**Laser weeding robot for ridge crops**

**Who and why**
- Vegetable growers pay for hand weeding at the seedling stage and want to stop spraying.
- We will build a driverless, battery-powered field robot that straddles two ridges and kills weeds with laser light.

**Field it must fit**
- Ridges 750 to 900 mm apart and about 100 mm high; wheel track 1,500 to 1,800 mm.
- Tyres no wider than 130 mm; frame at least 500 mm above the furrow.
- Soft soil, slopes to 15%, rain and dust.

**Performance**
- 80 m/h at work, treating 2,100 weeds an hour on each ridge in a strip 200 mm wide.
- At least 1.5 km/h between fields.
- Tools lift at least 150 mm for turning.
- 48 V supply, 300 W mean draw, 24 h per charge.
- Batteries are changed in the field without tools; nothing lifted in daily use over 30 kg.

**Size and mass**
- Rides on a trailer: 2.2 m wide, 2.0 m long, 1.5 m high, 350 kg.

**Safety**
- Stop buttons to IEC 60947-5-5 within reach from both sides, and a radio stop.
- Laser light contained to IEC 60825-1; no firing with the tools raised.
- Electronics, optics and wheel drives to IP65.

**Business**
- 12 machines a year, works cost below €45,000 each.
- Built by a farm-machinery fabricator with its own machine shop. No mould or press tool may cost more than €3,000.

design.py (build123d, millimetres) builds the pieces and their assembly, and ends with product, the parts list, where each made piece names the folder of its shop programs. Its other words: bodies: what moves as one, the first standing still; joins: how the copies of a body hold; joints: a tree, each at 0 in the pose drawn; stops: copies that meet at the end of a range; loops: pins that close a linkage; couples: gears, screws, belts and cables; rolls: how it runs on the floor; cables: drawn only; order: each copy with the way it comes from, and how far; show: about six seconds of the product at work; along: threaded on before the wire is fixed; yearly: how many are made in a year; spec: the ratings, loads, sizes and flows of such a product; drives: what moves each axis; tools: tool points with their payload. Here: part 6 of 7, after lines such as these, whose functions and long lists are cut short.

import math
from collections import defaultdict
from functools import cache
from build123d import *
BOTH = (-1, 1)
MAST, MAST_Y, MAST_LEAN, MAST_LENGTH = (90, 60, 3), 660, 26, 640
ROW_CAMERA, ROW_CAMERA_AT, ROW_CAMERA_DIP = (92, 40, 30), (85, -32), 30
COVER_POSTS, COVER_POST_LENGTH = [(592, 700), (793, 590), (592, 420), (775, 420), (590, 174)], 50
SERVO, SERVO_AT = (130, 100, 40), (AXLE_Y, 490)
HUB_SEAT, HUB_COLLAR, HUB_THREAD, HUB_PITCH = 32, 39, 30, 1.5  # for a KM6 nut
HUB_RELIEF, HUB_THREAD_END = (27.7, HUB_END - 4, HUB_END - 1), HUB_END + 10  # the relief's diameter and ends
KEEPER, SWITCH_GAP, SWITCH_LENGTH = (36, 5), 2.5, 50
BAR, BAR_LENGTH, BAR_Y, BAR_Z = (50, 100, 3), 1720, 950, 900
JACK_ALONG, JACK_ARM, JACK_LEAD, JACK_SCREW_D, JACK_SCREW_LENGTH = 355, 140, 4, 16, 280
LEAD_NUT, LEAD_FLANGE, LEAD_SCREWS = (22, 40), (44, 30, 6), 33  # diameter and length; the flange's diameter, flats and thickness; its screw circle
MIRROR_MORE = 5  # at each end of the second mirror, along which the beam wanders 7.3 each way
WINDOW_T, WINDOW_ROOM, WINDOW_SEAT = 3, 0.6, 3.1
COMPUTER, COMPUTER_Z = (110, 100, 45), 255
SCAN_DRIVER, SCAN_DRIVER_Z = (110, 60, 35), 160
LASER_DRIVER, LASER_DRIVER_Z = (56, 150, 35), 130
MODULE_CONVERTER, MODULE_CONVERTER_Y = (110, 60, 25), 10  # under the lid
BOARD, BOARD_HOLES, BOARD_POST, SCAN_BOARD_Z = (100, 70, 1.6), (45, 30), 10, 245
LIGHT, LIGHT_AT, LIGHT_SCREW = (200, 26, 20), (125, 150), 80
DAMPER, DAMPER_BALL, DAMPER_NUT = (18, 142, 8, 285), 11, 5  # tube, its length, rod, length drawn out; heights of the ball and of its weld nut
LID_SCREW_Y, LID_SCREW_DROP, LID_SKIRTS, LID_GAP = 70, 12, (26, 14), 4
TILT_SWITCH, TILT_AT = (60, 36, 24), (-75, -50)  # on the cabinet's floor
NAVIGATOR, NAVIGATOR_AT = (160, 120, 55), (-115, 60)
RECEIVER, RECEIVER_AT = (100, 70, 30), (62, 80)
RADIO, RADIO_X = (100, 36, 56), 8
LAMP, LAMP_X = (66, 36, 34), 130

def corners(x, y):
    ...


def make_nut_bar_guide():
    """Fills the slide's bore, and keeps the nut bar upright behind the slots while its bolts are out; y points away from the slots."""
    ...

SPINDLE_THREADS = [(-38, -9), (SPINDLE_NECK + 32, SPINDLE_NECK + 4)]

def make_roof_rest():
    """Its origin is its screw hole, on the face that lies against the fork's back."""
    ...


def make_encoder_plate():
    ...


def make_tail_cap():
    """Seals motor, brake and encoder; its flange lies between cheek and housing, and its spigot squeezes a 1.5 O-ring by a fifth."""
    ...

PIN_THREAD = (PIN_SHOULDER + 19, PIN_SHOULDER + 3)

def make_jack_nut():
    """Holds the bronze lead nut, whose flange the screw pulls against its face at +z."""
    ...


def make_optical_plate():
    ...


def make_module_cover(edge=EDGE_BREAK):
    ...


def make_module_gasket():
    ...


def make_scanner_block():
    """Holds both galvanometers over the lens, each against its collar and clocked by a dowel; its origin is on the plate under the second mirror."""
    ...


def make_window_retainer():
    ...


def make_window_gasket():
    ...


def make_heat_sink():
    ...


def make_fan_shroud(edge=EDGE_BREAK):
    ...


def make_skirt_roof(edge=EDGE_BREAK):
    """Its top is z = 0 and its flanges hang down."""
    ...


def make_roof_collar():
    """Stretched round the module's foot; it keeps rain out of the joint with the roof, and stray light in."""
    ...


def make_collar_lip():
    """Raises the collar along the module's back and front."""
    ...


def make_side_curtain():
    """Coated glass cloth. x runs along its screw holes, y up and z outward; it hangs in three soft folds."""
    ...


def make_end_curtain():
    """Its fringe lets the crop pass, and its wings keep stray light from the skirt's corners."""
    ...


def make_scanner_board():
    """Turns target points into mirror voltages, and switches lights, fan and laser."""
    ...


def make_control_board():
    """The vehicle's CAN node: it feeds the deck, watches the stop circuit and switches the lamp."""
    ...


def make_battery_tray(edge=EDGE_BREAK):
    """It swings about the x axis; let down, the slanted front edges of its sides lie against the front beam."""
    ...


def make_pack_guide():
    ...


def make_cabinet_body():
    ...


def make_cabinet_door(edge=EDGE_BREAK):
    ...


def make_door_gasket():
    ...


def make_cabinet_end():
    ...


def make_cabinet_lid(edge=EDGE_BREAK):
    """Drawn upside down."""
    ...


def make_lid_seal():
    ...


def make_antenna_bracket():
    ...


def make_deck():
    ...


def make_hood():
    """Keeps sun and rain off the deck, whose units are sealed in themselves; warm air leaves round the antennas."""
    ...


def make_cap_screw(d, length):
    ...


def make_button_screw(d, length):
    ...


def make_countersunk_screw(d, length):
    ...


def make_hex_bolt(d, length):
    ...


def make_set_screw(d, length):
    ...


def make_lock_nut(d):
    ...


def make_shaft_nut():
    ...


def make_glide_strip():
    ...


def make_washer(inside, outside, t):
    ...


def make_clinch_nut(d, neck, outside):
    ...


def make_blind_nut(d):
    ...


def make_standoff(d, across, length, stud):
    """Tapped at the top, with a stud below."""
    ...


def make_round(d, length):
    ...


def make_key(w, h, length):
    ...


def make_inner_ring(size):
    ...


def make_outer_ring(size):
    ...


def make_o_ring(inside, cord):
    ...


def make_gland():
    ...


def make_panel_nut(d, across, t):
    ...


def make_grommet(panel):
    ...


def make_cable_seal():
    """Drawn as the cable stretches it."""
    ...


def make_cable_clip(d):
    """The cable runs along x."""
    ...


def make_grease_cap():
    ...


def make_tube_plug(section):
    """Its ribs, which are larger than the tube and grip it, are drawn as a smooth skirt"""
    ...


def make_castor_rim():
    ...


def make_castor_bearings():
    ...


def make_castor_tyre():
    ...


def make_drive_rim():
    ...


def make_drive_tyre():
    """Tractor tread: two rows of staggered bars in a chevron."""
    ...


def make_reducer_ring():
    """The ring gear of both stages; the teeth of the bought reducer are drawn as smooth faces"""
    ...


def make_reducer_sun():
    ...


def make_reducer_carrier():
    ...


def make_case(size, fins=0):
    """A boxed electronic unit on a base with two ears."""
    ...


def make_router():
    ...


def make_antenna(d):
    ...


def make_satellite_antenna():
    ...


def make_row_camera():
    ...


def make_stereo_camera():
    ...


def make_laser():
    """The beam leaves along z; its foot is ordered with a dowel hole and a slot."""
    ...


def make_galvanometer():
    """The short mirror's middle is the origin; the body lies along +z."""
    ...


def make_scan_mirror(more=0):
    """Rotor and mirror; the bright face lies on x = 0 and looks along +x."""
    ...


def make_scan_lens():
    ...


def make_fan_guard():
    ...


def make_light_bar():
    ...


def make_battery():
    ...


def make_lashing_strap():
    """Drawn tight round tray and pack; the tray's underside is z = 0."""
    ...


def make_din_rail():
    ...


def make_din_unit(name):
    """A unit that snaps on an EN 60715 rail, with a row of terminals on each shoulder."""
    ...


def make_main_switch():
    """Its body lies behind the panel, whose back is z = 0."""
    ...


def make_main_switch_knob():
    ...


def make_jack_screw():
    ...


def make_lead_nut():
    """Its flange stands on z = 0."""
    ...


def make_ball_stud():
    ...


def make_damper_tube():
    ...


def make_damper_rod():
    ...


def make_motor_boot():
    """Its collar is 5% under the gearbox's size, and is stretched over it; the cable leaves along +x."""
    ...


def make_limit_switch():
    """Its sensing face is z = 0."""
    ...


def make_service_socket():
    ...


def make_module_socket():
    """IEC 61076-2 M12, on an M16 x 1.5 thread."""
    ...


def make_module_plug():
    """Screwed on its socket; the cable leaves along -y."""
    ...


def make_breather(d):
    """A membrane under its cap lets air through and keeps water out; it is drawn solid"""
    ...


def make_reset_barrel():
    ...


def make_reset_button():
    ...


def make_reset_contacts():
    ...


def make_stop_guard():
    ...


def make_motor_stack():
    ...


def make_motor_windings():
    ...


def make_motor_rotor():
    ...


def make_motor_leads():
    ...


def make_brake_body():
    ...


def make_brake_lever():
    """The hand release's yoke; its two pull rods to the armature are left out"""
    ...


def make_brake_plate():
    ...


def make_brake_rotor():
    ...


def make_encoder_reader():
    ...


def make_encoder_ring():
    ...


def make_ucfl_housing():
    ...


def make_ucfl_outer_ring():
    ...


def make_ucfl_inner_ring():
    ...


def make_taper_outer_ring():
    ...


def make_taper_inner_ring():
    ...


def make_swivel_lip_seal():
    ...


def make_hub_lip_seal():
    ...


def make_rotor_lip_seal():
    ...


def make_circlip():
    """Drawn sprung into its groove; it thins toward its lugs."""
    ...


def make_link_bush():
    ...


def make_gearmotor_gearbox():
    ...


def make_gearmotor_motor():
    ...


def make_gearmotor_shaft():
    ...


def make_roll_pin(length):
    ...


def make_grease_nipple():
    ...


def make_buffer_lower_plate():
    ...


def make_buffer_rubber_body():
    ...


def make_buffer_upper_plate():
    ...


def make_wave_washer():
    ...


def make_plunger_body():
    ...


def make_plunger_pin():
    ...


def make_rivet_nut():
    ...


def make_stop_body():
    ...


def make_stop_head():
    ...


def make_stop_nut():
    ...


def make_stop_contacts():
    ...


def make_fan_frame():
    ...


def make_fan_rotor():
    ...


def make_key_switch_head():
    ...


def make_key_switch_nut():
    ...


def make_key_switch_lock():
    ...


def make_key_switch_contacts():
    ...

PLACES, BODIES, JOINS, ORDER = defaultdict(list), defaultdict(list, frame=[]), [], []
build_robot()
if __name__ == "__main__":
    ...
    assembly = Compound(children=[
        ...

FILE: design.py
        *[place * make_tail_cap() for place in PLACES["Tail cap"]],  # Tail cap
        *[place * make_optical_plate() for place in PLACES["Optical plate"]],  # Optical plate
        *[place * make_scanner_block() for place in PLACES["Scanner block"]],  # Scanner block
        *[place * make_encoder_plate() for place in PLACES["Encoder plate"]],  # Encoder plate
        *[place * make_roof_rest() for place in PLACES["Roof rest"]],  # Roof rest
        *[place * make_module_cover() for place in PLACES["Module cover"]],  # Module cover
        *[place * make_window_retainer() for place in PLACES["Window retainer"]],  # Window retainer
        *[place * make_fan_shroud() for place in PLACES["Fan shroud"]],  # Fan shroud
        *[place * make_battery_tray() for place in PLACES["Battery tray"]],  # Battery tray
        *[place * make_deck() for place in PLACES["Deck"]],  # Deck
        *[place * make_antenna_bracket() for place in PLACES["Antenna bracket"]],  # Antenna bracket
        *[place * make_skirt_roof() for place in PLACES["Skirt roof"]],  # Skirt roof
        *[place * make_cabinet_body() for place in PLACES["Cabinet body"]],  # Cabinet body
        *[place * make_cabinet_end() for place in PLACES["Cabinet end"]],  # Cabinet end
        *[place * make_cabinet_lid() for place in PLACES["Cabinet lid"]],  # Cabinet lid
        *[place * make_cabinet_door() for place in PLACES["Cabinet door"]],  # Cabinet door
        *[place * make_heat_sink() for place in PLACES["Heat sink"]],  # Heat sink
        *[place * make_jack_nut() for place in PLACES["Jack nut"]],  # Jack nut
        *[place * make_hood() for place in PLACES["Hood"]],  # Hood
        *[place * make_nut_bar_guide() for place in PLACES["Nut bar guide"]],  # Nut bar guide
        *[place * make_pack_guide() for place in PLACES["Pack guide"]],  # Pack guide
        *[place * make_module_gasket() for place in PLACES["Module gasket"]],  # Module gasket
        *[place * make_window_gasket() for place in PLACES["Window gasket"]],  # Window gasket
        *[place * make_door_gasket() for place in PLACES["Door gasket"]],  # Door gasket
        *[place * make_roof_collar() for place in PLACES["Roof collar"]],  # Roof collar
        *[place * make_collar_lip() for place in PLACES["Collar lip"]],  # Collar lip
        *[place * make_lid_seal() for place in PLACES["Lid seal"]],  # Lid seal
        *[place * make_side_curtain() for place in PLACES["Side curtain"]],  # Side curtain
        *[place * make_end_curtain() for place in PLACES["End curtain"]],  # End curtain
        *[place * make_scanner_board() for place in PLACES["Scanner board"]],  # Scanner board
        *[place * make_control_board() for place in PLACES["Control board"]],  # Control board
        *[place * make_castor_rim() for place in PLACES["Castor rim"]],  # Castor rim
        *[place * make_castor_bearings() for place in PLACES["Castor bearings"]],  # Castor bearings
        *[place * make_castor_tyre() for place in PLACES["Castor tyre"]],  # Castor tyre
        *[place * make_drive_rim() for place in PLACES["Drive rim"]],  # Drive rim
        *[place * make_drive_tyre() for place in PLACES["Drive tyre"]],  # Drive tyre
        *[place * make_reducer_ring() for place in PLACES["Reducer ring"]],  # Reducer ring
        *[place * make_reducer_sun() for place in PLACES["Reducer sun"]],  # Reducer sun
        *[place * make_reducer_carrier() for place in PLACES["Reducer carrier"]],  # Reducer carrier
        *[place * make_jack_screw() for place in PLACES["Jack screw"]],  # Jack screw
        *[place * make_lead_nut() for place in PLACES["Lead nut"]],  # Lead nut
        *[place * make_case(SERVO, 8) for place in PLACES["Servo drive"]],  # Servo drive
        *[place * make_case(COMPUTER, 9) for place in PLACES["Module computer"]],  # Module computer
        *[place * make_case(SCAN_DRIVER, 5) for place in PLACES["Scanner driver"]],  # Scanner driver
        *[place * make_case(LASER_DRIVER, 12) for place in PLACES["Laser driver"]],  # Laser driver
        *[place * make_case(MODULE_CONVERTER) for place in PLACES["Module converter"]],  # Module converter
        *[place * make_case(NAVIGATOR, 10) for place in PLACES["Navigation computer"]],  # Navigation computer
        *[place * make_case(RECEIVER) for place in PLACES["Satellite receiver"]],  # Satellite receiver
        *[place * make_router() for place in PLACES["Router"]],  # Router
        *[place * make_case(RADIO) for place in PLACES["Radio stop receiver"]],  # Radio stop receiver
        *[place * make_case(LAMP) for place in PLACES["Warning lamp"]],  # Warning lamp
        *[place * make_antenna(6) for place in PLACES["Whip antenna"]],  # Whip antenna
        *[place * make_antenna(13) for place in PLACES["WLAN antenna"]],  # WLAN antenna
        *[place * make_antenna(21) for place in PLACES["Mobile antenna"]],  # Mobile antenna
        *[place * make_panel_nut(10, 14, 4) for place in PLACES["Antenna nut"]],  # Antenna nut
        *[place * make_washer(6, 14, 1.9) for place in PLACES["Sealing washer M6"]],  # Sealing washer M6
        *[place * make_washer(22, 28, 1.2) for place in PLACES["Main switch seal"]],  # Main switch seal
        *[place * make_cable_clip(5) for place in PLACES["Cable clip 5"]],  # Cable clip 5
        *[place * make_cable_clip(8) for place in PLACES["Cable clip 8"]],  # Cable clip 8
        *[place * make_cable_clip(9) for place in PLACES["Cable clip 9"]],  # Cable clip 9
        *[place * make_satellite_antenna() for place in PLACES["Satellite antenna"]],  # Satellite antenna
        *[place * make_row_camera() for place in PLACES["Row camera"]],  # Row camera
        *[place * make_stereo_camera() for place in PLACES["Stereo camera"]],  # Stereo camera
        *[place * make_laser() for place in PLACES["Laser"]],  # Laser
        *[place * make_galvanometer() for place in PLACES["Galvanometer"]],  # Galvanometer
        *[place * make_scan_mirror() for place in PLACES["Scan mirror"]],  # Scan mirror
        *[place * make_scan_mirror(MIRROR_MORE) for place in PLACES["Long scan mirror"]],  # Long scan mirror
        *[place * make_scan_lens() for place in PLACES["Scan lens"]],  # Scan lens
        *[place * make_light_bar() for place in PLACES["Light bar"]],  # Light bar
        *[place * make_battery() for place in PLACES["Battery"]],  # Battery
        *[place * make_din_rail() for place in PLACES["DIN rail"]],  # DIN rail
        *[place * make_din_unit("Fuse block") for place in PLACES["Fuse block"]],  # Fuse block
        *[place * make_din_unit("Contactor") for place in PLACES["Contactor"]],  # Contactor
        *[place * make_din_unit("Laser contactor") for place in PLACES["Laser contactor"]],  # Laser contactor
        *[place * make_din_unit("Terminal block") for place in PLACES["Terminal block"]],  # Terminal block
        *[place * make_din_unit("Safety relay") for place in PLACES["Safety relay"]],  # Safety relay
        *[place * make_din_unit("Lift driver") for place in PLACES["Lift driver"]],  # Lift driver
        *[place * make_din_unit("Converter") for place in PLACES["Converter"]],  # Converter
        *[place * make_case(TILT_SWITCH) for place in PLACES["Tilt switch"]],  # Tilt switch
        *[place * make_service_socket() for place in PLACES["Service socket"]],  # Service socket
        *[place * make_module_socket() for place in PLACES["Power socket"]],  # Power socket
        *[place * make_module_plug() for place in PLACES["Power plug"]],  # Power plug
        *[place * make_module_socket() for place in PLACES["Data socket"]],  # Data socket
        *[place * make_module_plug() for place in PLACES["Data plug"]],  # Data plug
        *[place * make_breather(16) for place in PLACES["Module breather"]],  # Module breather
        *[place * make_breather(22) for place in PLACES["Cabinet breather"]],  # Cabinet breather
        *[place * make_panel_nut(22, 28, 5) for place in PLACES["Breather nut"]],  # Breather nut
        *[place * make_main_switch() for place in PLACES["Main switch"]],  # Main switch
        *[place * make_panel_nut(22, 28, 5) for place in PLACES["Main switch nut"]],  # Main switch nut
        *[place * make_main_switch_knob() for place in PLACES["Main switch knob"]],  # Main switch knob
        *[place * make_gland() for place in PLACES["Gland"]],  # Gland
        *[place * make_panel_nut(16, 19, 4) for place in PLACES["Gland nut"]],  # Gland nut
        *[place * make_grommet(3) for place in PLACES["Grommet 3"]],  # Grommet 3
        *[place * make_grommet(5) for place in PLACES["Grommet 5"]],  # Grommet 5
        *[place * make_tube_plug(MAST) for place in PLACES["Mast plug"]],  # Mast plug
        *[place * make_tube_plug(BAR) for place in PLACES["Bar plug"]],  # Bar plug
        *[place * make_standoff(5, 10, COVER_POST_LENGTH, 5) for place in PLACES["Cover post"]],  # Cover post
        *[place * make_standoff(3, 5.5, BOARD_POST, 6) for place in PLACES["Board post"]],  # Board post
        *[place * make_round(5, 12) for place in PLACES["Dowel 5x12"]],  # Dowel 5x12
        *[place * make_round(3, 10) for place in PLACES["Dowel 3x10"]],  # Dowel 3x10
        *[place * make_round(80, WINDOW_T) for place in PLACES["Window 80"]],  # Window 80
        *[place * make_round(36, WINDOW_T) for place in PLACES["Window 36"]],  # Window 36
        *[place * make_o_ring(72, 2) for place in PLACES["O-ring 72x2"]],  # O-ring 72x2
        *[place * make_o_ring(28, 2) for place in PLACES["O-ring 28x2"]],  # O-ring 28x2
        *[place * make_o_ring(85, 2) for place in PLACES["O-ring 85x2"]],  # O-ring 85x2
        *[place * make_key(2, 2, 8) for place in PLACES["Key 2x8"]],  # Key 2x8
        *[place * make_key(5, 5, 16) for place in PLACES["Key 5x16"]],  # Key 5x16
        *[place * make_key(8, 7, 22) for place in PLACES["Key 8x22"]],  # Key 8x22
        *[place * make_key(10, 8, 32) for place in PLACES["Key 10x32"]],  # Key 10x32
        *[place * make_circlip() for place in PLACES["Shaft circlip"]],  # Shaft circlip
        *[place * make_shaft_nut() for place in PLACES["Hub nut"]],  # Hub nut
        *[place * make_inner_ring("6001") for place in PLACES["Inner ring 6001"]],  # Inner ring 6001
        *[place * make_inner_ring("6002") for place in PLACES["Inner ring 6002"]],  # Inner ring 6002
        *[place * make_inner_ring("3205") for place in PLACES["Inner ring 3205"]],  # Inner ring 3205
        *[place * make_outer_ring("6001") for place in PLACES["Outer ring 6001"]],  # Outer ring 6001
        *[place * make_outer_ring("6002") for place in PLACES["Outer ring 6002"]],  # Outer ring 6002
        *[place * make_outer_ring("3205") for place in PLACES["Outer ring 3205"]],  # Outer ring 3205
        *[place * make_washer(5.3, 10, 1) for place in PLACES["Washer M5"]],  # Washer M5
        *[place * make_washer(8.4, 16, 1.6) for place in PLACES["Washer M8"]],  # Washer M8
        *[place * make_washer(13, 24, 2.5) for place in PLACES["Washer M12"]],  # Washer M12
        *[place * make_washer(21, 37, 3) for place in PLACES["Washer M20"]],  # Washer M20
        *[place * make_o_ring(101, 1.5) for place in PLACES["O-ring 101x1.5"]],  # O-ring 101x1.5
        *[place * make_washer(26.2, 30, 1.2) for place in PLACES["Key switch seal"]],  # Key switch seal
        *[place * make_washer(16, 22, 1.2) for place in PLACES["Gland seal"]],  # Gland seal
        *[place * make_washer(4.3, 8, LID_GAP) for place in PLACES["Lid spacer"]],  # Lid spacer
        *[place * make_cable_seal() for place in PLACES["Cable seal"]],  # Cable seal
        *[place * make_grease_cap() for place in PLACES["Grease cap"]],  # Grease cap
        *[place * make_panel_nut(8, 14, 6.5) for place in PLACES["Weld nut M8"]],  # Weld nut M8
        *[place * make_panel_nut(6, 10, DAMPER_NUT) for place in PLACES["Weld nut M6"]],  # Weld nut M6
        *[place * make_limit_switch() for place in PLACES["Limit switch"]],  # Limit switch
        *[place * make_panel_nut(12, 17, 4) for place in PLACES["Switch nut"]],  # Switch nut
        *[place * make_inner_ring("6001") for place in PLACES["Thrust bearing inner"]],  # Thrust bearing inner
        *[place * make_outer_ring("6001") for place in PLACES["Thrust bearing outer"]],  # Thrust bearing outer
        *[place * make_motor_boot() for place in PLACES["Motor boot"]],  # Motor boot
        *[place * make_fan_guard() for place in PLACES["Fan guard"]],  # Fan guard
        *[place * make_lashing_strap() for place in PLACES["Lashing strap"]],  # Lashing strap
        *[place * make_damper_tube() for place in PLACES["Damper tube"]],  # Damper tube
        *[place * make_damper_rod() for place in PLACES["Damper rod"]],  # Damper rod
        *[place * make_ball_stud() for place in PLACES["Damper stud"]],  # Damper stud
        *[place * make_glide_strip() for place in PLACES["Glide strip"]],  # Glide strip
        *[place * make_panel_nut(16, 24, 8) for place in PLACES["Plunger nut"]],  # Plunger nut
        *[place * make_blind_nut(3) for place in PLACES["Blind nut M3"]],  # Blind nut M3
        *[place * make_blind_nut(4) for place in PLACES["Blind nut M4"]],  # Blind nut M4
        *[place * make_washer(15, 28, 2.5) for place in PLACES["Nylon washer M14"]],  # Nylon washer M14
        *[place * make_clinch_nut(4, 5.4, 7.9) for place in PLACES["Clinch nut M4"]],  # Clinch nut M4
        *[place * make_clinch_nut(5, 6.4, 8.7) for place in PLACES["Clinch nut M5"]],  # Clinch nut M5
        *[place * make_motor_stack() for place in PLACES["Motor stator"]],  # Motor stator
        *[place * make_motor_windings() for place in PLACES["Motor windings"]],  # Motor windings
        *[place * make_motor_rotor() for place in PLACES["Motor rotor"]],  # Motor rotor
        *[place * make_motor_leads() for place in PLACES["Motor leads"]],  # Motor leads
        *[place * make_brake_body() for place in PLACES["Brake body"]],  # Brake body
        *[place * make_brake_plate() for place in PLACES["Brake armature"]],  # Brake armature
        *[place * make_brake_rotor() for place in PLACES["Brake disc"]],  # Brake disc
        *[place * make_brake_lever() for place in PLACES["Brake lever"]],  # Brake lever
        *[place * make_encoder_reader() for place in PLACES["Encoder reader"]],  # Encoder reader
        *[place * make_encoder_ring() for place in PLACES["Encoder ring"]],  # Encoder ring
        *[place * make_ucfl_housing() for place in PLACES["Flange bearing housing"]],  # Flange bearing housing
        *[place * make_ucfl_outer_ring() for place in PLACES["Flange bearing outer"]],  # Flange bearing outer
        *[place * make_ucfl_inner_ring() for place in PLACES["Flange bearing inner"]],  # Flange bearing inner
        *[place * make_taper_outer_ring() for place in PLACES["Swivel bearing cup"]],  # Swivel bearing cup
        *[place * make_taper_inner_ring() for place in PLACES["Swivel bearing cone"]],  # Swivel bearing cone
        *[place * make_swivel_lip_seal() for place in PLACES["Swivel seal"]],  # Swivel seal
        *[place * make_hub_lip_seal() for place in PLACES["Hub seal"]],  # Hub seal
        *[place * make_rotor_lip_seal() for place in PLACES["Rotor seal"]],  # Rotor seal
        *[place * make_link_bush() for place in PLACES["Link bush"]],  # Link bush
        *[place * make_gearmotor_gearbox() for place in PLACES["Jack gearbox"]],  # Jack gearbox
        *[place * make_gearmotor_motor() for place in PLACES["Jack motor"]],  # Jack motor
        *[place * make_gearmotor_shaft() for place in PLACES["Jack motor shaft"]],  # Jack motor shaft
        *[place * make_roll_pin(20) for place in PLACES["Spring pin"]],  # Spring pin
        *[place * make_roll_pin(24) for place in PLACES["Collar pin"]],  # Collar pin
        *[place * make_grease_nipple() for place in PLACES["Grease nipple"]],  # Grease nipple
        *[place * make_buffer_lower_plate() for place in PLACES["Buffer stud"]],  # Buffer stud
        *[place * make_buffer_rubber_body() for place in PLACES["Buffer rubber"]],  # Buffer rubber
        *[place * make_buffer_upper_plate() for place in PLACES["Buffer nut"]],  # Buffer nut
        *[place * make_wave_washer() for place in PLACES["Wave washer"]],  # Wave washer
        *[place * make_plunger_body() for place in PLACES["Plunger body"]],  # Plunger body
        *[place * make_plunger_pin() for place in PLACES["Plunger pin"]],  # Plunger pin
        *[place * make_rivet_nut() for place in PLACES["Rivet nut M4"]],  # Rivet nut M4
        *[place * make_stop_body() for place in PLACES["Stop button body"]],  # Stop button body
        *[place * make_stop_head() for place in PLACES["Stop button head"]],  # Stop button head
        *[place * make_stop_nut() for place in PLACES["Stop button nut"]],  # Stop button nut
        *[place * make_stop_contacts() for place in PLACES["Stop button contacts"]],  # Stop button contacts
        *[place * make_stop_guard() for place in PLACES["Stop guard"]],  # Stop guard
        *[place * make_fan_frame() for place in PLACES["Fan frame"]],  # Fan frame
        *[place * make_fan_rotor() for place in PLACES["Fan rotor"]],  # Fan rotor
        *[place * make_key_switch_head() for place in PLACES["Key switch head"]],  # Key switch head
        *[place * make_key_switch_nut() for place in PLACES["Key switch nut"]],  # Key switch nut
        *[place * make_key_switch_lock() for place in PLACES["Key switch lock"]],  # Key switch lock
        *[place * make_key_switch_contacts() for place in PLACES["Key switch contacts"]],  # Key switch contacts
        *[place * make_reset_barrel() for place in PLACES["Reset barrel"]],  # Reset barrel
        *[place * make_reset_button() for place in PLACES["Reset button"]],  # Reset button
        *[place * make_key_switch_nut() for place in PLACES["Reset nut"]],  # Reset nut
        *[place * make_reset_contacts() for place in PLACES["Reset contacts"]],  # Reset contacts
        *[place * make_button_screw(10, 20) for place in PLACES["Button screw M10x20"]],  # Button screw M10x20
        *[place * make_button_screw(3, 6) for place in PLACES["Button screw M3x6"]],  # Button screw M3x6
        *[place * make_button_screw(4, 10) for place in PLACES["Button screw M4x10"]],  # Button screw M4x10
        *[place * make_button_screw(4, 12) for place in PLACES["Button screw M4x12"]],  # Button screw M4x12
        *[place * make_button_screw(4, 16) for place in PLACES["Button screw M4x16"]],  # Button screw M4x16
        *[place * make_button_screw(4, 8) for place in PLACES["Button screw M4x8"]],  # Button screw M4x8
        *[place * make_button_screw(5, 10) for place in PLACES["Button screw M5x10"]],  # Button screw M5x10
        *[place * make_button_screw(5, 12) for place in PLACES["Button screw M5x12"]],  # Button screw M5x12
        *[place * make_button_screw(6, 12) for place in PLACES["Button screw M6x12"]],  # Button screw M6x12
        *[place * make_button_screw(6, 8) for place in PLACES["Button screw M6x8"]],  # Button screw M6x8
        *[place * make_button_screw(8, 16) for place in PLACES["Button screw M8x16"]],  # Button screw M8x16
        *[place * make_button_screw(8, 25) for place in PLACES["Button screw M8x25"]],  # Button screw M8x25
        *[place * make_cap_screw(10, 20) for place in PLACES["Cap screw M10x20"]],  # Cap screw M10x20
        *[place * make_cap_screw(3, 10) for place in PLACES["Cap screw M3x10"]],  # Cap screw M3x10
        *[place * make_cap_screw(3, 40) for place in PLACES["Cap screw M3x40"]],  # Cap screw M3x40
        *[place * make_cap_screw(4, 10) for place in PLACES["Cap screw M4x10"]],  # Cap screw M4x10
        *[place * make_cap_screw(4, 12) for place in PLACES["Cap screw M4x12"]],  # Cap screw M4x12
        *[place * make_cap_screw(4, 45) for place in PLACES["Cap screw M4x45"]],  # Cap screw M4x45
        *[place * make_cap_screw(4, 8) for place in PLACES["Cap screw M4x8"]],  # Cap screw M4x8
        *[place * make_cap_screw(5, 80) for place in PLACES["Cap screw M5x80"]],  # Cap screw M5x80
        *[place * make_cap_screw(6, 16) for place in PLACES["Cap screw M6x16"]],  # Cap screw M6x16
        *[place * make_cap_screw(6, 55) for place in PLACES["Cap screw M6x55"]],  # Cap screw M6x55
        *[place * make_cap_screw(6, 90) for place in PLACES["Cap screw M6x90"]],  # Cap screw M6x90
        *[place * make_cap_screw(8, 70) for place in PLACES["Cap screw M8x70"]],  # Cap screw M8x70
        *[place * make_countersunk_screw(3, 16) for place in PLACES["Countersunk screw M3x16"]],  # Countersunk screw M3x16
        *[place * make_countersunk_screw(4, 25) for place in PLACES["Countersunk screw M4x25"]],  # Countersunk screw M4x25
        *[place * make_countersunk_screw(4, 30) for place in PLACES["Countersunk screw M4x30"]],  # Countersunk screw M4x30
        *[place * make_countersunk_screw(5, 16) for place in PLACES["Countersunk screw M5x16"]],  # Countersunk screw M5x16
        *[place * make_hex_bolt(10, 16) for place in PLACES["Hex bolt M10x16"]],  # Hex bolt M10x16
        *[place * make_hex_bolt(10, 25) for place in PLACES["Hex bolt M10x25"]],  # Hex bolt M10x25
        *[place * make_hex_bolt(12, 40) for place in PLACES["Hex bolt M12x40"]],  # Hex bolt M12x40
        *[place * make_hex_bolt(8, 16) for place in PLACES["Hex bolt M8x16"]],  # Hex bolt M8x16
        *[place * make_hex_bolt(8, 20) for place in PLACES["Hex bolt M8x20"]],  # Hex bolt M8x20
        *[place * make_lock_nut(10) for place in PLACES["Lock nut M10"]],  # Lock nut M10
        *[place * make_lock_nut(12) for place in PLACES["Lock nut M12"]],  # Lock nut M12
        *[place * make_lock_nut(20) for place in PLACES["Lock nut M20"]],  # Lock nut M20
        *[place * make_lock_nut(5) for place in PLACES["Lock nut M5"]],  # Lock nut M5
        *[place * make_lock_nut(6) for place in PLACES["Lock nut M6"]],  # Lock nut M6
        *[place * make_lock_nut(8) for place in PLACES["Lock nut M8"]],  # Lock nut M8
        *[place * make_set_screw(3, 4) for place in PLACES["Set screw M3x4"]],  # Set screw M3x4
        *[place * make_set_screw(4, 6) for place in PLACES["Set screw M4x6"]],  # Set screw M4x6
        *[place * make_set_screw(5, 6) for place in PLACES["Set screw M5x6"]],  # Set screw M5x6
        *[place * make_set_screw(5, 30) for place in PLACES["Set screw M5x30"]],  # Set screw M5x30
    ])


def made(folder, material, finish, **more):
    return {"folder": folder, "material": material, "finish": finish, **more}


def bought(name, material, finish, grams, *threads, **more):
    return {"bought": name, "material": material, "finish": finish, "grams": grams, **({"threads": list(threads)} if threads else {}), **more}


def stainless(name):
    return {"bought": name, "finish": "stainless steel"}


def thread(male, d, pitch, start, end):
    return {"male": male, "d": d, "pitch": pitch, "from": start, "to": end}


STEEL, STRONG_STEEL, SHAFT_STEEL = "mild steel S235", "structural steel S355", "steel C45"
ALLOY, SHEET_ALLOY = "aluminium 6061-T6", "aluminium 5052-H32"
GREY_BLUE, MID_BLUE, BLUE, GREY = "#6481ab paint", "#4a71a6 paint", "#2272bd paint", "#868e99 paint"
PIECES = {
    "Rear beam": made("rear_beam", STEEL, GREY_BLUE),
    "Front beam": made("front_beam", STEEL, GREY_BLUE),
    "Side member": made("side_member", STEEL, GREY_BLUE),
    "Post": made("post", STEEL, GREY_BLUE),
    "Post cap": made("post_cap", STEEL, GREY_BLUE),
    "Top beam": made("top_beam", STEEL, GREY_BLUE),
    "Pivot plate": made("pivot_plate", STEEL, GREY_BLUE),
    "Standing lug": made("standing_lug", STEEL, GREY_BLUE),
    "Hanging lug": made("hanging_lug", STEEL, GREY_BLUE),
    "Brace": made("brace", STEEL, GREY_BLUE),
    "Shelf": made("shelf", STEEL, GREY_BLUE),
    "Deck arm": made("deck_arm", STEEL, GREY_BLUE),
    "Mast pad": made("mast_pad", STEEL, GREY_BLUE),
    "Clip pad": made("clip_pad", STEEL, GREY_BLUE),
    "Rear slide": made("rear_slide", STEEL, GREY_BLUE),
    "Front slide": made("front_slide", STEEL, GREY_BLUE),
    "Castor leg": made("castor_leg", STEEL, GREY_BLUE),
    "Leg gusset": made("leg_gusset", STEEL, GREY_BLUE),
    "Leg cap": made("leg_cap", STEEL, GREY_BLUE),
    "Fork back": made("fork_back", STEEL, GREY_BLUE),
    "Fork front": made("fork_front", STEEL, GREY_BLUE),
    "Motor cheek": made("motor_cheek", STEEL, GREY_BLUE),
    "Bearing cheek": made("bearing_cheek", STEEL, GREY_BLUE),
    "Fork arch": made("fork_arch", STEEL, GREY_BLUE),
    "Fork bridge": made("fork_bridge", STEEL, GREY_BLUE),
    "Link": made("link", STEEL, GREY_BLUE),
    "Link boss": made("link_boss", STEEL, GREY_BLUE),
    "Upright": made("upright", STEEL, GREY_BLUE),
    "Bar plate": made("bar_plate", STEEL, GREY_BLUE),
    "Jack foot": made("jack_foot", STEEL, GREY_BLUE),
    "Tray lug": made("tray_lug", STEEL, GREY_BLUE),

    "Pin keeper": made("pin_keeper", STEEL, GREY_BLUE),
    "Switch arm": made("switch_arm", STEEL, GREY_BLUE),
    "Castor crown": made("castor_crown", STRONG_STEEL, MID_BLUE),
    "Castor lip": made("castor_lip", STRONG_STEEL, MID_BLUE),
    "Castor cheek": made("castor_cheek", STRONG_STEEL, MID_BLUE),
    "Mast foot": made("mast_foot", STEEL, BLUE),
    "Mast": made("mast", STEEL, BLUE),
    "Visor": made("visor", SHEET_ALLOY, BLUE),
    "Left outer cover": made("left_outer_cover", SHEET_ALLOY, GREY_BLUE),
    "Left inner cover": made("left_inner_cover", SHEET_ALLOY, GREY_BLUE),
    "Right outer cover": made("right_outer_cover", SHEET_ALLOY, GREY_BLUE),
    "Right inner cover": made("right_inner_cover", SHEET_ALLOY, GREY_BLUE),
    "Left bearing cover": made("left_bearing_cover", SHEET_ALLOY, GREY_BLUE),
    "Right bearing cover": made("right_bearing_cover", SHEET_ALLOY, GREY_BLUE),
    "Nut bar": made("nut_bar", STEEL, "zinc steel"),
    "Tray stop": made("tray_stop", STEEL, "zinc steel"),
    "Damper pad": made("damper_pad", STEEL, "zinc steel"),
    "Inner jack arm": made("inner_jack_arm", STEEL, "zinc steel"),
    "Outer jack arm": made("outer_jack_arm", STEEL, "zinc steel"),
    "Swivel spindle": made("swivel_spindle", SHAFT_STEEL, "zinc steel", threads=[thread(True, 20, 2.5, (0, 0, a), (0, 0, b)) for a, b in SPINDLE_THREADS]),
    "End shield": made("end_shield", SHAFT_STEEL, "zinc steel"),
    "Rotor shaft": made("rotor_shaft", SHAFT_STEEL, "zinc steel"),
    "Wheel shaft": made("wheel_shaft", SHAFT_STEEL, "zinc steel", threads=[thread(True, HUB_THREAD, HUB_PITCH, (0, 0, HUB_THREAD_END), (0, 0, HUB_RELIEF[2]))]),
    "Wheel hub": made("wheel_hub", SHAFT_STEEL, "zinc steel"),
    "Jack coupling": made("jack_coupling", SHAFT_STEEL, "zinc steel"),
    "Beam sleeve": made("beam_sleeve", STEEL, "zinc steel"),
    "Deck sleeve": made("deck_sleeve", STEEL, "zinc steel"),
    "Bar sleeve": made("bar_sleeve", STEEL, "zinc steel"),
    "Castor axle": made("castor_axle", "stainless steel 303", "stainless steel"),
    "Link pin": made("link_pin", "stainless steel 303", "stainless steel", threads=[thread(True, 10, 1.5, (0, 0, PIN_THREAD[0]), (0, 0, PIN_THREAD[1]))]),
    "Trunnion": made("trunnion", "stainless steel 303", "stainless steel"),
    "Stop collar": made("stop_collar", "stainless steel 303", "stainless steel"),
    "Swivel cartridge": made("swivel_cartridge", ALLOY, "aluminium"),
    "Axle spacer": made("axle_spacer", ALLOY, "aluminium"),
    "Motor housing": made("motor_housing", ALLOY, "aluminium"),
    "Hub nose": made("hub_nose", ALLOY, "aluminium"),
    "Tool bar": made("tool_bar", ALLOY, "aluminium"),
    "Module rail": made("module_rail", ALLOY, "aluminium"),
    "Jack head": made("jack_head", ALLOY, "aluminium"),
    "Jack motor plate": made("jack_motor_plate", ALLOY, "aluminium"),
    "Module back": made("module_back", ALLOY, "aluminium"),
    "Module front": made("module_front", ALLOY, "aluminium"),
    "Module lid": made("module_lid", ALLOY, "aluminium"),
    "Side strip": made("side_strip", ALLOY, "aluminium"),
    "End strip": made("end_strip", ALLOY, "aluminium"),
    "Tray bar": made("tray_bar", ALLOY, "aluminium"),
    "Pack stop": made("pack_stop", ALLOY, "aluminium"),
    "Tail cap": made("tail_cap", ALLOY, "aluminium"),
    "Optical plate": made("optical_plate", ALLOY, "black anodised aluminium"),
    "Scanner block": made("scanner_block", ALLOY, "black anodised aluminium"),
    "Encoder plate": made("encoder_plate", SHEET_ALLOY, "aluminium"),
    "Roof rest": made("roof_rest", SHEET_ALLOY, "aluminium"),
    "Module cover": made("module_cover", SHEET_ALLOY, "aluminium"),
    "Window retainer": made("window_retainer", SHEET_ALLOY, "aluminium"),
    "Fan shroud": made("fan_shroud", SHEET_ALLOY, "aluminium"),
    "Battery tray": made("battery_tray", SHEET_ALLOY, "aluminium"),
    "Deck": made("deck", SHEET_ALLOY, "aluminium"),
    "Antenna bracket": made("antenna_bracket", SHEET_ALLOY, "aluminium"),
    "Skirt roof": made("skirt_roof", SHEET_ALLOY, GREY),
    "Cabinet body": made("cabinet_body", SHEET_ALLOY, GREY),
    "Cabinet end": made("cabinet_end", SHEET_ALLOY, GREY),
    "Cabinet lid": made("cabinet_lid", SHEET_ALLOY, GREY),
    "Cabinet door": made("cabinet_door", SHEET_ALLOY, GREY),
    "Heat sink": made("heat_sink", "aluminium 6063-T6", "black anodised aluminium"),
    "Jack nut": made("jack_nut", STEEL, "zinc steel"),
    "Hood": made("hood", "ASA", "#eef0f5 plastic"),
    "Nut bar guide": made("nut_bar_guide", "acetal (POM)", "black plastic"),
    "Pack guide": made("pack_guide", "acetal (POM)", "black plastic"),
    "Module gasket": made("module_gasket", "rubber EPDM", "black rubber"),
    "Window gasket": made("window_gasket", "rubber EPDM", "black rubber"),
    "Door gasket": made("door_gasket", "foam", "black rubber"),
    "Roof collar": made("roof_collar", "rubber EPDM", "black rubber"),
    "Collar lip": made("collar_lip", "rubber EPDM", "black rubber"),
    "Lid seal": made("lid_seal", "foam", "black rubber"),
    "Side curtain": made("side_curtain", "fabric", "#c9cacb fabric"),
    "End curtain": made("end_curtain", "fabric", "#8d939a fabric"),
    "Scanner board": made("scanner_board", "FR4", "green plastic"),
    "Control board": made("control_board", "FR4", "green plastic"),
    "Castor rim": bought("pneumatic barrow wheel 3.50-8, 380 x 110, bore 20, 200 kg", "mild steel S235", "#a3242c paint", 1965),
    "Castor bearings": bought("pneumatic barrow wheel 3.50-8, 380 x 110, bore 20, 200 kg", "bearing steel", "steel", 242),
    "Castor tyre": bought("pneumatic barrow wheel 3.50-8, 380 x 110, bore 20, 200 kg", "rubber", "#4a4846 rubber", 2000),
    "Drive rim": bought("tractor-tread wheel 4.00-10, 450 x 112, rim 4 x 115, 250 kg", "mild steel S235", "light grey paint", 3200),
    "Drive tyre": bought("tractor-tread wheel 4.00-10, 450 x 112, rim 4 x 115, 250 kg", "rubber", "black rubber", 4300),
    "Reducer ring": bought("two-stage planetary reducer kit 116, 100 to 1, 110 N m", "alloy steel", "black paint", 2100),
    "Reducer sun": bought("two-stage planetary reducer kit 116, 100 to 1, 110 N m", "alloy steel", "steel", 55),
    "Reducer carrier": bought("two-stage planetary reducer kit 116, 100 to 1, 110 N m", "alloy steel", "steel", 1250),
    "Jack screw": bought("rolled trapezoidal lead screw Tr16x4, stainless, 316 long, one end machined, cross-drilled", "stainless steel 304", "stainless steel", 380, thread(True, JACK_SCREW_D, JACK_LEAD, (0, 0, 20), (0, 0, JACK_SCREW_LENGTH))),
    "Lead nut": bought("flanged trapezoidal nut Tr16x4, ISO 2904, 22 x 40, with grease hole", "phosphor bronze", "bronze", 100, thread(False, JACK_SCREW_D, JACK_LEAD, (0, 0, LEAD_FLANGE[2] - LEAD_NUT[1]), (0, 0, LEAD_FLANGE[2]))),
    "Servo drive": bought("sealed servo drive 48 V, 15 A, 30 A peak, CAN, safe torque off, regulated 24 V 1 A brake output", "aluminium", "black anodised aluminium", 650),
    "Module computer": bought("embedded graphics computer with CAN, 24 V 25 W", "aluminium", "black anodised aluminium", 600),
    "Scanner driver": bought("two-axis galvanometer driver 24 V 20 W", "aluminium", "aluminium", 260),
    "Laser driver": bought("laser diode driver 48 V 300 W with gate input and overheat cut-out", "aluminium", "aluminium", 450),
    "Module converter": bought("potted DC converter 48 V to 24 V, 120 W", "aluminium", "aluminium", 280),
    "Navigation computer": bought("fanless vehicle computer with Ethernet switch and CAN, 24 V 20 W, IP67", "aluminium", "black anodised aluminium", 1200),
    "Satellite receiver": bought("dual-antenna RTK receiver with inertial unit, 24 V 3 W, IP67", "aluminium", "aluminium", 250),
    "Router": bought("mobile and WLAN router 24 V 8 W, IP67", "aluminium", "dark grey paint", 520),
    "Radio stop receiver": bought("remote control and radio stop receiver 24 V 2 W, IP67", "PC", "#a9c0e6 plastic", 220),
    "Warning lamp": bought("LED laser warning lamp 24 V 3 W, IP67", "PC", "black plastic", 90),
    "Whip antenna": bought("bulkhead rod antenna with SMA lead, 868 MHz", "TPE", "black plastic", 35, thread(True, 10, 1, (0, 0, 0), (0, 0, -10))),
    "WLAN antenna": bought("bulkhead rod antenna with SMA lead, 2.4 GHz", "TPE", "black plastic", 40, thread(True, 10, 1, (0, 0, 0), (0, 0, -10))),
    "Mobile antenna": bought("bulkhead rod antenna with SMA lead, LTE", "TPE", "black plastic", 55, thread(True, 10, 1, (0, 0, 0), (0, 0, -10))),
    "Antenna nut": bought("thin nut M10 x 1", "brass", "nickel", 3, thread(False, 10, 1, (0, 0, 0), (0, 0, 4))),
    "Sealing washer M6": bought("steel-backed sealing washer 6 x 14", "rubber EPDM", "black rubber", 0.9),
    "Main switch seal": bought("flat sealing washer 22 x 28 x 1.2", "rubber EPDM", "black rubber", 0.4),
    "Cable clip 5": bought("P-clip for a 5 mm cable", "PA6", "black plastic", 2),
    "Cable clip 8": bought("P-clip for a 8 mm cable", "PA6", "black plastic", 2),
    "Cable clip 9": bought("P-clip for a 9 mm cable", "PA6", "black plastic", 2),
    "Satellite antenna": bought("helical RTK antenna on a flange foot", "ASA", "white plastic", 130),
    "Row camera": bought("depth camera, IP67, power over Ethernet, 5 W", "aluminium", "dark grey paint", 160, *[thread(False, 4, 0.7, (x, y, 0), (x - math.copysign(8, x), y, 0)) for x, y in corners(ROW_CAMERA[0] / 2, 10)]),
    "Stereo camera": bought("global-shutter stereo camera, 60 base, USB 5 V 3 W", "aluminium", "black anodised aluminium", 190),
    "Laser": bought("blue diode laser 450 nm, 60 W of light for 200 W, collimated to 5 mm, conduction cooled", "aluminium", "blue anodised aluminium", 900),
    "Galvanometer": bought("galvanometer servo motor 22 mm with mirror and angle sensor, 15 V, 0.02 N m", "steel", "black anodised aluminium", 85),
    "Scan mirror": bought("galvanometer servo motor 22 mm with mirror and angle sensor, 15 V, 0.02 N m", "steel", "chrome", 12),
    "Long scan mirror": bought("galvanometer servo motor 22 mm with mirror and angle sensor, 15 V, 0.02 N m", "steel", "chrome", 12.5),
    "Scan lens": bought("flat-field scan lens in its cell, fused silica, f 420", "glass", "clear", 90),  # a single element of 41 cm3 with its cell, which does for the 5 mm beam; its faces are drawn flat
    "Light bar": bought("LED bar light 24 V 6 W, IP67", "aluminium", "white plastic", 150, *[thread(False, 4, 0.7, (s * LIGHT_SCREW, 0, 0), (s * LIGHT_SCREW, 0, -9)) for s in BOTH]),
    "Battery": bought("lithium-ion battery pack 48 V 75 Ah 3600 Wh, with protection circuit, fuse and thermistor", "aluminium", "light grey paint", 24000),
    "DIN rail": bought("DIN rail TS 35 x 7.5, 290 long", "steel", "zinc steel", 98),
    "Fuse block": bought("DIN rail fuse and distribution block 58 V, fuses 2 x 32, 25, 16, 8 and 6 A", "PA6", "grey plastic", 260),
    "Contactor": bought("DC contactor 60 V 80 A with precharge and mirror contact, coil 24 V", "PA6", "light grey plastic", 420),
    "Laser contactor": bought("DC contactor 60 V 25 A, two poles and mirror contact, coil 24 V", "PA6", "light grey plastic", 350),
    "Terminal block": bought("four double-deck terminals 4 mm2, 32 A", "PA6", "grey plastic", 90),
    "Safety relay": bought("configurable two-channel safety relay 24 V, 20 inputs, 4 outputs, monitored reset and contactor feedback", "PA6", "yellow plastic", 235),
    "Lift driver": bought("two-channel DC motor driver, 48 V in, fused, 2 x 24 V 10 A out, encoder and four limit inputs, CAN", "PA6", "green plastic", 210),
    "Converter": bought("DC converter 48 V to 24 V, 240 W", "PA6", "blue plastic", 600),
    "Tilt switch": bought("two-axis safety tilt switch 24 V 1 W, two outputs that open beyond 10 degrees", "aluminium", "black anodised aluminium", 95),
    "Service socket": bought("sealed panel socket M12, 8 pins, with dust cap, M16 thread", "brass", "black plastic", 26, thread(True, 16, 1.5, (0, 0, 0), (0, 0, -15))),
    "Power socket": bought("sealed panel socket M12, L-coded, 4 x 16 A, M16 thread", "brass", "nickel", 24, thread(True, 16, 1.5, (0, 0, 0), (0, 0, -10)), thread(True, 12, 1, (0, 0, 4), (0, 0, 14))),
    "Power plug": bought("angled cable plug M12, L-coded, 4 x 16 A, IP67", "TPU", "black plastic", 20, thread(False, 12, 1, (0, 0, 6), (0, 0, 15))),
    "Data socket": bought("sealed panel socket M12, D-coded, Ethernet, M16 thread", "brass", "nickel", 24, thread(True, 16, 1.5, (0, 0, 0), (0, 0, -10)), thread(True, 12, 1, (0, 0, 4), (0, 0, 14))),
    "Data plug": bought("angled cable plug M12, D-coded, Ethernet, IP67", "TPU", "black plastic", 20, thread(False, 12, 1, (0, 0, 6), (0, 0, 15))),
    "Module breather": bought("membrane breather plug M16 x 1.5, IP68", "PA6", "grey plastic", 4, thread(True, 16, 1.5, (0, 0, 0), (0, 0, -10))),
    "Cabinet breather": bought("membrane breather plug M22 x 1.5 with nut, IP68", "PA6", "grey plastic", 7, thread(True, 22, 1.5, (0, 0, 0), (0, 0, -10))),
    "Breather nut": bought("membrane breather plug M22 x 1.5 with nut, IP68", "PA6", "grey plastic", 2, thread(False, 22, 1.5, (0, 0, 0), (0, 0, 5))),
    "Main switch": bought("battery isolator switch 60 V 100 A", "PA6", "black plastic", 170, thread(True, 22, 1.5, (0, 0, 0), (0, 0, 9))),
    "Main switch nut": bought("battery isolator switch 60 V 100 A", "PA6", "black plastic", 4, thread(False, 22, 1.5, (0, 0, 0), (0, 0, 5))),
    "Main switch knob": bought("battery isolator switch 60 V 100 A", "PA6", "black plastic", 25),
    "Gland": {"bought": "GLAND M16", "finish": "black plastic"},
    "Gland nut": bought("gland locknut M16 x 1.5", "PA6", "black plastic", 1, thread(False, 16, 1.5, (0, 0, 0), (0, 0, 4))),
    "Grommet 3": bought("push-in rubber grommet for a 20 mm hole, 20 x 12, 3 mm panel", "rubber", "black rubber", 2.3, flexible=True),
    "Grommet 5": bought("push-in rubber grommet for a 20 mm hole, 20 x 12, 5 mm panel", "rubber", "black rubber", 2.3, flexible=True),
    "Mast plug": bought("tube plug 90 x 60", "LDPE", "black plastic", 32),
    "Bar plug": bought("tube plug 100 x 50", "LDPE", "light grey plastic", 32),
    "Cover post": bought("hexagon standoff M5 x 50, 10 across flats, male and female", "steel", "zinc steel", 32, thread(True, 5, 0.8, (0, 0, 0), (0, 0, -5)), thread(False, 5, 0.8, (0, 0, 50), (0, 0, 38))),
    "Board post": bought("hexagon standoff M3 x 10, male and female", "brass", "nickel", 2.2, thread(True, 3, 0.5, (0, 0, 0), (0, 0, -6)), thread(False, 3, 0.5, (0, 0, 10), (0, 0, 3))),
    "Dowel 5x12": {"bought": "ISO2338 5x12"},
    "Dowel 3x10": {"bought": "ISO2338 3x10"},
    "Window 80": bought("coated fused silica window 80 x 3", "glass", "clear", 33),
    "Window 36": bought("coated fused silica window 36 x 3", "glass", "clear", 7),
    "O-ring 72x2": {"bought": "ORING 72x2"},
    "O-ring 28x2": {"bought": "ORING 28x2"},
    "O-ring 85x2": {"bought": "ORING 85x2"},
    "Key 2x8": bought("parallel key DIN 6885 A 2 x 2 x 8", "steel C45", "steel", 0.24),
    "Key 5x16": bought("parallel key DIN 6885 A 5 x 5 x 16", "steel C45", "steel", 2.9),
    "Key 8x22": bought("parallel key DIN 6885 A 8 x 7 x 22", "steel C45", "steel", 9.0),
    "Key 10x32": bought("parallel key DIN 6885 A 10 x 8 x 32", "steel C45", "steel", 18.7),
    "Shaft circlip": bought("shaft circlip DIN 471 25 x 1.2, groove 23.9 x 1.3", "spring steel", "blackened spring steel", 1.8),
    "Hub nut": bought("slotted shaft nut DIN 981 KM6, M30 x 1.5", STEEL, "zinc steel", 43, thread(False, HUB_THREAD, HUB_PITCH, (0, 0, 0), (0, 0, 7))),
    "Inner ring 6001": {"bought": "BEARING 6001"},
    "Inner ring 6002": {"bought": "BEARING 6002"},
    "Inner ring 3205": bought("sealed double-row angular contact ball bearing 3205, 25 x 52 x 20.6", "bearing steel", "steel", 60),
    "Outer ring 6001": {"bought": "BEARING 6001"},
    "Outer ring 6002": {"bought": "BEARING 6002"},
    "Outer ring 3205": bought("sealed double-row angular contact ball bearing 3205, 25 x 52 x 20.6", "bearing steel", "steel", 120),
    "Washer M5": stainless("ISO7089 M5"),
    "Washer M8": stainless("ISO7089 M8"),
    "Washer M12": stainless("ISO7089 M12"),
    "Washer M20": stainless("ISO7089 M20"),
    "O-ring 101x1.5": {"bought": "ORING 101x1.5"},
    "Key switch seal": bought("flat sealing washer 26.2 x 30 x 1.2", "rubber EPDM", "black rubber", 0.25),
    "Gland seal": bought("flat sealing washer 16 x 22 x 1.2", "rubber EPDM", "black rubber", 0.25),
    "Lid spacer": bought("spacer 4.3 x 8 x 4", "aluminium", "aluminium", 0.4),
    "Cable seal": bought("push-in sealing grommet for a 10 mm hole, cables 4 to 5, 4 mm wall, IP67", "rubber EPDM", "black rubber", 0.7, flexible=True),
    "Grease cap": bought("hub grease cap for a 62 mm bore", "mild steel S235", "zinc steel", 72),
    "Weld nut M8": bought("hexagon weld nut DIN 929 M8", "mild steel S235", "#6481ab paint", 6, thread(False, 8, 1.25, (0, 0, 0), (0, 0, 6.5))),
    "Weld nut M6": bought("hexagon weld nut DIN 929 M6", "mild steel S235", "#6481ab paint", 2.5, thread(False, 6, 1, (0, 0, 0), (0, 0, DAMPER_NUT))),
    "Limit switch": bought("inductive proximity sensor M12 x 1, senses at 4 mm, 24 V, IP67", "brass", "nickel", 28, thread(True, 12, 1, (0, 0, -1), (0, 0, 8 - SWITCH_LENGTH))),
    "Switch nut": bought("thin nut M12 x 1", "brass", "nickel", 4.5, thread(False, 12, 1, (0, 0, 0), (0, 0, 4))),
    "Thrust bearing inner": bought("sealed angular contact ball bearing 7001, 12 x 28 x 8", "bearing steel", "steel", 7),
    "Thrust bearing outer": bought("sealed angular contact ball bearing 7001, 12 x 28 x 8", "bearing steel", "steel", 15),
    "Motor boot": bought("rubber boot for a 42 mm motor, with cable outlet", "rubber EPDM", "black rubber", 28),
    "Fan guard": bought("finger guard for a 120 mm fan", "stainless steel 304", "stainless steel", 39),
    "Lashing strap": bought("polyester lashing strap 25 mm with cam buckle, 2500 N", "fabric", "black fabric", 70),
    "Damper tube": bought("oil damper 8/18, stroke 100, length 285, damped in extension to 25 mm/s at 300 N, ball sockets and studs", STEEL, "black paint", 101),
    "Damper rod": bought("oil damper 8/18, stroke 100, length 285, damped in extension to 25 mm/s at 300 N, ball sockets and studs", SHAFT_STEEL, "chrome", 68),
    "Damper stud": bought("oil damper 8/18, stroke 100, length 285, damped in extension to 25 mm/s at 300 N, ball sockets and studs", "zinc steel", "zinc steel", 8.5, thread(True, 6, 1, (0, 0, 0), (0, 0, -9))),
    "Glide strip": bought("self-adhesive nylon wear strip with MoS2, 50 x 0.5, 330 long", "PA6", "black plastic", 9.5),
    "Plunger nut": {"bought": "ISO4035 M16x1.5"},
    "Blind nut M3": bought("blind self-clinching nut M3, closed end", "stainless steel 303", "stainless steel", 1.1, thread(False, 3, 0.5, (0, 0, -0.9), (0, 0, 7))),
    "Blind nut M4": bought("blind self-clinching nut M4, closed end", "stainless steel 303", "stainless steel", 2, thread(False, 4, 0.7, (0, 0, -0.9), (0, 0, 8.5))),
    "Nylon washer M14": {"bought": "NYLON M14"},
    "Clinch nut M4": {"bought": "CLINCH M4"},
    "Clinch nut M5": {"bought": "CLINCH M5"},
    "Motor stator": {"bought": "frameless torque motor 85 x 13, bore 51, 1.4 N m, Hall sensors", "material": "laminated silicon steel", "finish": "steel", "grams": 164.2},
    "Motor windings": {"bought": "frameless torque motor 85 x 13, bore 51, 1.4 N m, Hall sensors", "material": "copper, potted", "finish": "copper", "grams": 168.0},
    "Motor rotor": {"bought": "frameless torque motor 85 x 13, bore 51, 1.4 N m, Hall sensors", "material": "steel ring with neodymium magnets", "finish": "nickel", "grams": 120.4},
    "Motor leads": {"bought": "frameless torque motor 85 x 13, bore 51, 1.4 N m, Hall sensors", "material": "copper wire in ptfe, glass-epoxy board", "finish": "green", "grams": 3.52},
    "Brake body": {"bought": "spring-applied brake 0.65 N m, 24 V 9 W, bore 8, 56 x 29, with hand release", "material": "mild steel S235", "finish": "zinc steel", "grams": 254},
    "Brake armature": {"bought": "spring-applied brake 0.65 N m, 24 V 9 W, bore 8, 56 x 29, with hand release", "material": "mild steel S235", "finish": "nitrided grey steel", "grams": 51},
    "Brake disc": {"bought": "spring-applied brake 0.65 N m, 24 V 9 W, bore 8, 56 x 29, with hand release", "material": "steel hub, aluminium disc with linings", "finish": "black linings", "grams": 25},
    "Brake lever": bought("spring-applied brake 0.65 N m, 24 V 9 W, bore 8, 56 x 29, with hand release", STEEL, "zinc steel", 9.5),
    "Encoder reader": {"bought": "magnetic encoder ring and reader 20, bore 8, 8192 steps", "material": "zinc die casting", "finish": "zinc", "grams": 32},
    "Encoder ring": {"bought": "magnetic encoder ring and reader 20, bore 8, 8192 steps", "material": "mild steel S235", "finish": "black magnetic rim on steel", "grams": 29.4, "threads": [{"male": False, "d": 3, "pitch": 0.5, "from": [7.5, 0.0, 14.0], "to": [4.0, 0.0, 14.0]}, {"male": False, "d": 3, "pitch": 0.5, "from": [0.0, 7.5, 14.0], "to": [0.0, 4.0, 14.0]}]},
    "Flange bearing housing": {"bought": "oval flanged bearing unit UCFL205, shaft 25, bolts 99 apart", "material": "cast iron", "finish": "green paint", "grams": 430},
    "Flange bearing outer": {"bought": "oval flanged bearing unit UCFL205, shaft 25, bolts 99 apart", "material": "bearing steel 100Cr6 with rubber seals", "finish": "bright steel", "grams": 105},
    "Flange bearing inner": {"bought": "oval flanged bearing unit UCFL205, shaft 25, bolts 99 apart", "material": "bearing steel 100Cr6", "finish": "bright steel", "grams": 86},
    "Swivel bearing cup": {"bought": "taper roller bearing 30206, 30 x 62 x 17.25", "material": "bearing steel 100Cr6", "finish": "ground steel", "grams": 76},
    "Swivel bearing cone": {"bought": "taper roller bearing 30206, 30 x 62 x 17.25", "material": "bearing steel 100Cr6 ring and rollers, pressed steel cage", "finish": "ground steel", "grams": 154},
    "Swivel seal": {"bought": "rotary shaft seal 40 x 62 x 7, type AS, nbr", "material": "rubber", "finish": "black rubber", "grams": 27.1},
    "Hub seal": {"bought": "rotary shaft seal 30 x 47 x 7, type AS, nbr", "material": "rubber", "finish": "black rubber", "grams": 15.8},
    "Rotor seal": {"bought": "rotary shaft seal 15 x 26 x 7, type AS, nbr", "material": "rubber", "finish": "black rubber", "grams": 5.5},
    "Link bush": {"bought": "flanged plain bush 16 x 18 x 17, flange 24, plastic", "material": "filled pa6 with solid lubricant", "finish": "dark grey plastic", "grams": 1.6},
    "Jack gearbox": {"bought": "planetary gear motor 42 mm, 24 V, 110 rpm, 2.7 N m, encoder", "material": "steel and zinc", "finish": "steel", "grams": 350, "threads": [{"male": False, "d": 4, "pitch": 0.7, "from": [11.314, 11.314, 0.0], "to": [11.314, 11.314, -8.0]}, {"male": False, "d": 4, "pitch": 0.7, "from": [-11.314, 11.314, 0.0], "to": [-11.314, 11.314, -8.0]}, {"male": False, "d": 4, "pitch": 0.7, "from": [-11.314, -11.314, 0.0], "to": [-11.314, -11.314, -8.0]}, {"male": False, "d": 4, "pitch": 0.7, "from": [11.314, -11.314, 0.0], "to": [11.314, -11.314, -8.0]}]},
    "Jack motor": {"bought": "planetary gear motor 42 mm, 24 V, 110 rpm, 2.7 N m, encoder", "material": "zinc steel", "finish": "grey zinc steel", "grams": 352},
    "Jack motor shaft": {"bought": "planetary gear motor 42 mm, 24 V, 110 rpm, 2.7 N m, encoder", "material": "steel C45", "finish": "steel", "grams": 11.8},
    "Spring pin": {"bought": "slotted spring pin ISO 8752 4 x 20, heavy duty, 11.24 kN", "material": "spring steel", "finish": "oiled spring steel", "grams": 1.172},
    "Collar pin": bought("slotted spring pin ISO 8752 4 x 24, heavy duty, 11.24 kN", "spring steel", "oiled spring steel", 1.4),
    "Grease nipple": {"bought": "grease nipple M6, DIN 71412 A, straight", "material": "zinc steel", "finish": "zinc steel", "grams": 3.1, "threads": [{"male": True, "d": 6, "pitch": 1, "from": [0.0, 0.0, -5.5], "to": [0.0, 0.0, 0.0]}]},
    "Buffer stud": {"bought": "rubber buffer mount 20 x 20 M6, stud 18 mm and tapped hole", "material": "zinc steel", "finish": "zinc steel", "grams": 8.6, "threads": [{"male": True, "d": 6, "pitch": 1, "from": [0.0, 0.0, 0.0], "to": [0.0, 0.0, -18.0]}]},
    "Buffer rubber": {"bought": "rubber buffer mount 20 x 20 M6, stud 18 mm and tapped hole", "material": "rubber, 55 shore a", "finish": "black", "grams": 5.6, "flexible": True},
    "Buffer nut": {"bought": "rubber buffer mount 20 x 20 M6, stud 18 mm and tapped hole", "material": "zinc steel", "finish": "zinc steel", "grams": 5.8, "threads": [{"male": False, "d": 6, "pitch": 1, "from": [0.0, 0.0, 20.0], "to": [0.0, 0.0, 14.0]}]},
    "Wave washer": {"bought": "wave spring washer for bearing 6001, 27.6 x 23 x 0.3, 40 N", "material": "spring steel", "finish": "bright steel", "grams": 0.431, "flexible": True},
    "Plunger body": {"bought": "index plunger M16x1.5, pin 10, travel 8, no rest position", "material": "zinc steel", "finish": "zinc steel", "grams": 38, "threads": [{"male": True, "d": 16, "pitch": 1.5, "from": [0.0, 0.0, -1.0], "to": [0.0, 0.0, -26.0]}]},
    "Plunger pin": {"bought": "index plunger M16x1.5, pin 10, travel 8, no rest position", "material": "steel pin, blackened, with a pa6 knob", "finish": "black", "grams": 38},
    "Rivet nut M4": {"bought": "blind rivet nut M4, flat head, sheet 0.5-3, steel", "material": "zinc steel", "finish": "zinc steel", "grams": 1.38, "threads": [{"male": False, "d": 4, "pitch": 0.7, "from": [0.0, 0.0, -5.5], "to": [0.0, 0.0, -10.0]}]},
    "Stop button body": {"bought": "emergency stop button 22 mm, 40 mm head, twist release, 2 NC", "material": "pa6", "finish": "black plastic", "grams": 14, "threads": [{"male": True, "d": 22, "pitch": 1.5, "from": [0.0, 0.0, -13.0], "to": [0.0, 0.0, -0.5]}]},
    "Stop button head": {"bought": "emergency stop button 22 mm, 40 mm head, twist release, 2 NC", "material": "pa6", "finish": "red plastic", "grams": 14},
    "Stop button nut": {"bought": "emergency stop button 22 mm, 40 mm head, twist release, 2 NC", "material": "pa6", "finish": "grey plastic", "grams": 4, "threads": [{"male": False, "d": 22, "pitch": 1.5, "from": [0.0, 0.0, -8.122], "to": [0.0, 0.0, -2.024]}]},
    "Stop button contacts": {"bought": "emergency stop button 22 mm, 40 mm head, twist release, 2 NC", "material": "pa6", "finish": "grey plastic", "grams": 28},
    "Stop guard": bought("protective shroud for a mushroom stop button", "PA6", "black plastic", 22),
    "Fan frame": {"bought": "axial fan 120 x 120 x 38, 24 V 7 W, 185 m3/h, potted to IP68", "material": "pbt, glass-filled", "finish": "black plastic", "grams": 179.8},
    "Fan rotor": {"bought": "axial fan 120 x 120 x 38, 24 V 7 W, 185 m3/h, potted to IP68", "material": "pbt, glass-filled, on a steel ring magnet", "finish": "dark grey plastic", "grams": 124},
    "Key switch head": {"bought": "panel key switch 22 mm, 3 positions, maintained, 2 NO", "material": "pa6", "finish": "black plastic", "grams": 12, "threads": [{"male": True, "d": 22, "pitch": 1.5, "from": [0.0, 0.0, -2.0], "to": [0.0, 0.0, -16.0]}]},
    "Key switch nut": {"bought": "panel key switch 22 mm, 3 positions, maintained, 2 NO", "material": "pa6", "finish": "grey plastic", "grams": 2.5, "threads": [{"male": False, "d": 22, "pitch": 1.5, "from": [0.0, 0.0, -2.0], "to": [0.0, 0.0, -6.87]}]},
    "Key switch lock": {"bought": "panel key switch 22 mm, 3 positions, maintained, 2 NO", "material": "zinc alloy", "finish": "chrome", "grams": 24},
    "Key switch contacts": {"bought": "panel key switch 22 mm, 3 positions, maintained, 2 NO", "material": "pa6", "finish": "grey plastic", "grams": 31},
    "Reset barrel": bought("blue reset button for a 22 mm hole, momentary, 1 NO, IP65", "PA6", "black plastic", 12, thread(True, 22, 1.5, (0, 0, -1), (0, 0, -14))),
    "Reset button": bought("blue reset button for a 22 mm hole, momentary, 1 NO, IP65", "PC", "blue plastic", 2.5),
    "Reset nut": bought("blue reset button for a 22 mm hole, momentary, 1 NO, IP65", "PA6", "grey plastic", 3, thread(False, 22, 1.5, (0, 0, -2), (0, 0, -7))),
    "Reset contacts": bought("blue reset button for a 22 mm hole, momentary, 1 NO, IP65", "PA6", "grey plastic", 19),
    "Button screw M10x20": stainless("ISO7380 M10x20"),
    "Button screw M3x6": stainless("ISO7380 M3x6"),
    "Button screw M4x10": stainless("ISO7380 M4x10"),
    "Button screw M4x12": stainless("ISO7380 M4x12"),
    "Button screw M4x16": stainless("ISO7380 M4x16"),
    "Button screw M4x8": stainless("ISO7380 M4x8"),
    "Button screw M5x10": stainless("ISO7380 M5x10"),
    "Button screw M5x12": stainless("ISO7380 M5x12"),
    "Button screw M6x12": stainless("ISO7380 M6x12"),
    "Button screw M6x8": stainless("ISO7380 M6x8"),
    "Button screw M8x16": stainless("ISO7380 M8x16"),
    "Button screw M8x25": stainless("ISO7380 M8x25"),
    "Cap screw M10x20": {"bought": "ISO4762 M10x20", "finish": "black zinc steel"},
    "Cap screw M3x10": stainless("ISO4762 M3x10"),
    "Cap screw M3x40": stainless("ISO4762 M3x40"),
    "Cap screw M4x10": stainless("ISO4762 M4x10"),
    "Cap screw M4x12": stainless("ISO4762 M4x12"),
    "Cap screw M4x45": stainless("ISO4762 M4x45"),
    "Cap screw M4x8": stainless("ISO4762 M4x8"),
    "Cap screw M5x80": stainless("ISO4762 M5x80"),
    "Cap screw M6x16": stainless("ISO4762 M6x16"),
    "Cap screw M6x55": stainless("ISO4762 M6x55"),
    "Cap screw M6x90": stainless("ISO4762 M6x90"),
    "Cap screw M8x70": stainless("ISO4762 M8x70"),
    "Countersunk screw M3x16": stainless("ISO10642 M3x16"),
    "Countersunk screw M4x25": stainless("ISO10642 M4x25"),
    "Countersunk screw M4x30": stainless("ISO10642 M4x30"),
    "Countersunk screw M5x16": stainless("ISO10642 M5x16"),
    "Hex bolt M10x16": stainless("ISO4017 M10x16"),
    "Hex bolt M10x25": stainless("ISO4017 M10x25"),
    "Hex bolt M12x40": stainless("ISO4017 M12x40"),
    "Hex bolt M8x16": stainless("ISO4017 M8x16"),
    "Hex bolt M8x20": stainless("ISO4017 M8x20"),
    "Lock nut M10": stainless("ISO7040 M10"),
    "Lock nut M12": stainless("ISO7040 M12"),
    "Lock nut M20": stainless("ISO7040 M20"),
    "Lock nut M5": stainless("ISO7040 M5"),
    "Lock nut M6": stainless("ISO7040 M6"),
    "Lock nut M8": stainless("ISO7040 M8"),
    "Set screw M3x4": stainless("ISO4026 M3x4"),
    "Set screw M4x6": stainless("ISO4026 M4x6"),
    "Set screw M5x6": stainless("ISO4026 M5x6"),
    "Set screw M5x30": stainless("ISO4026 M5x30"),
}
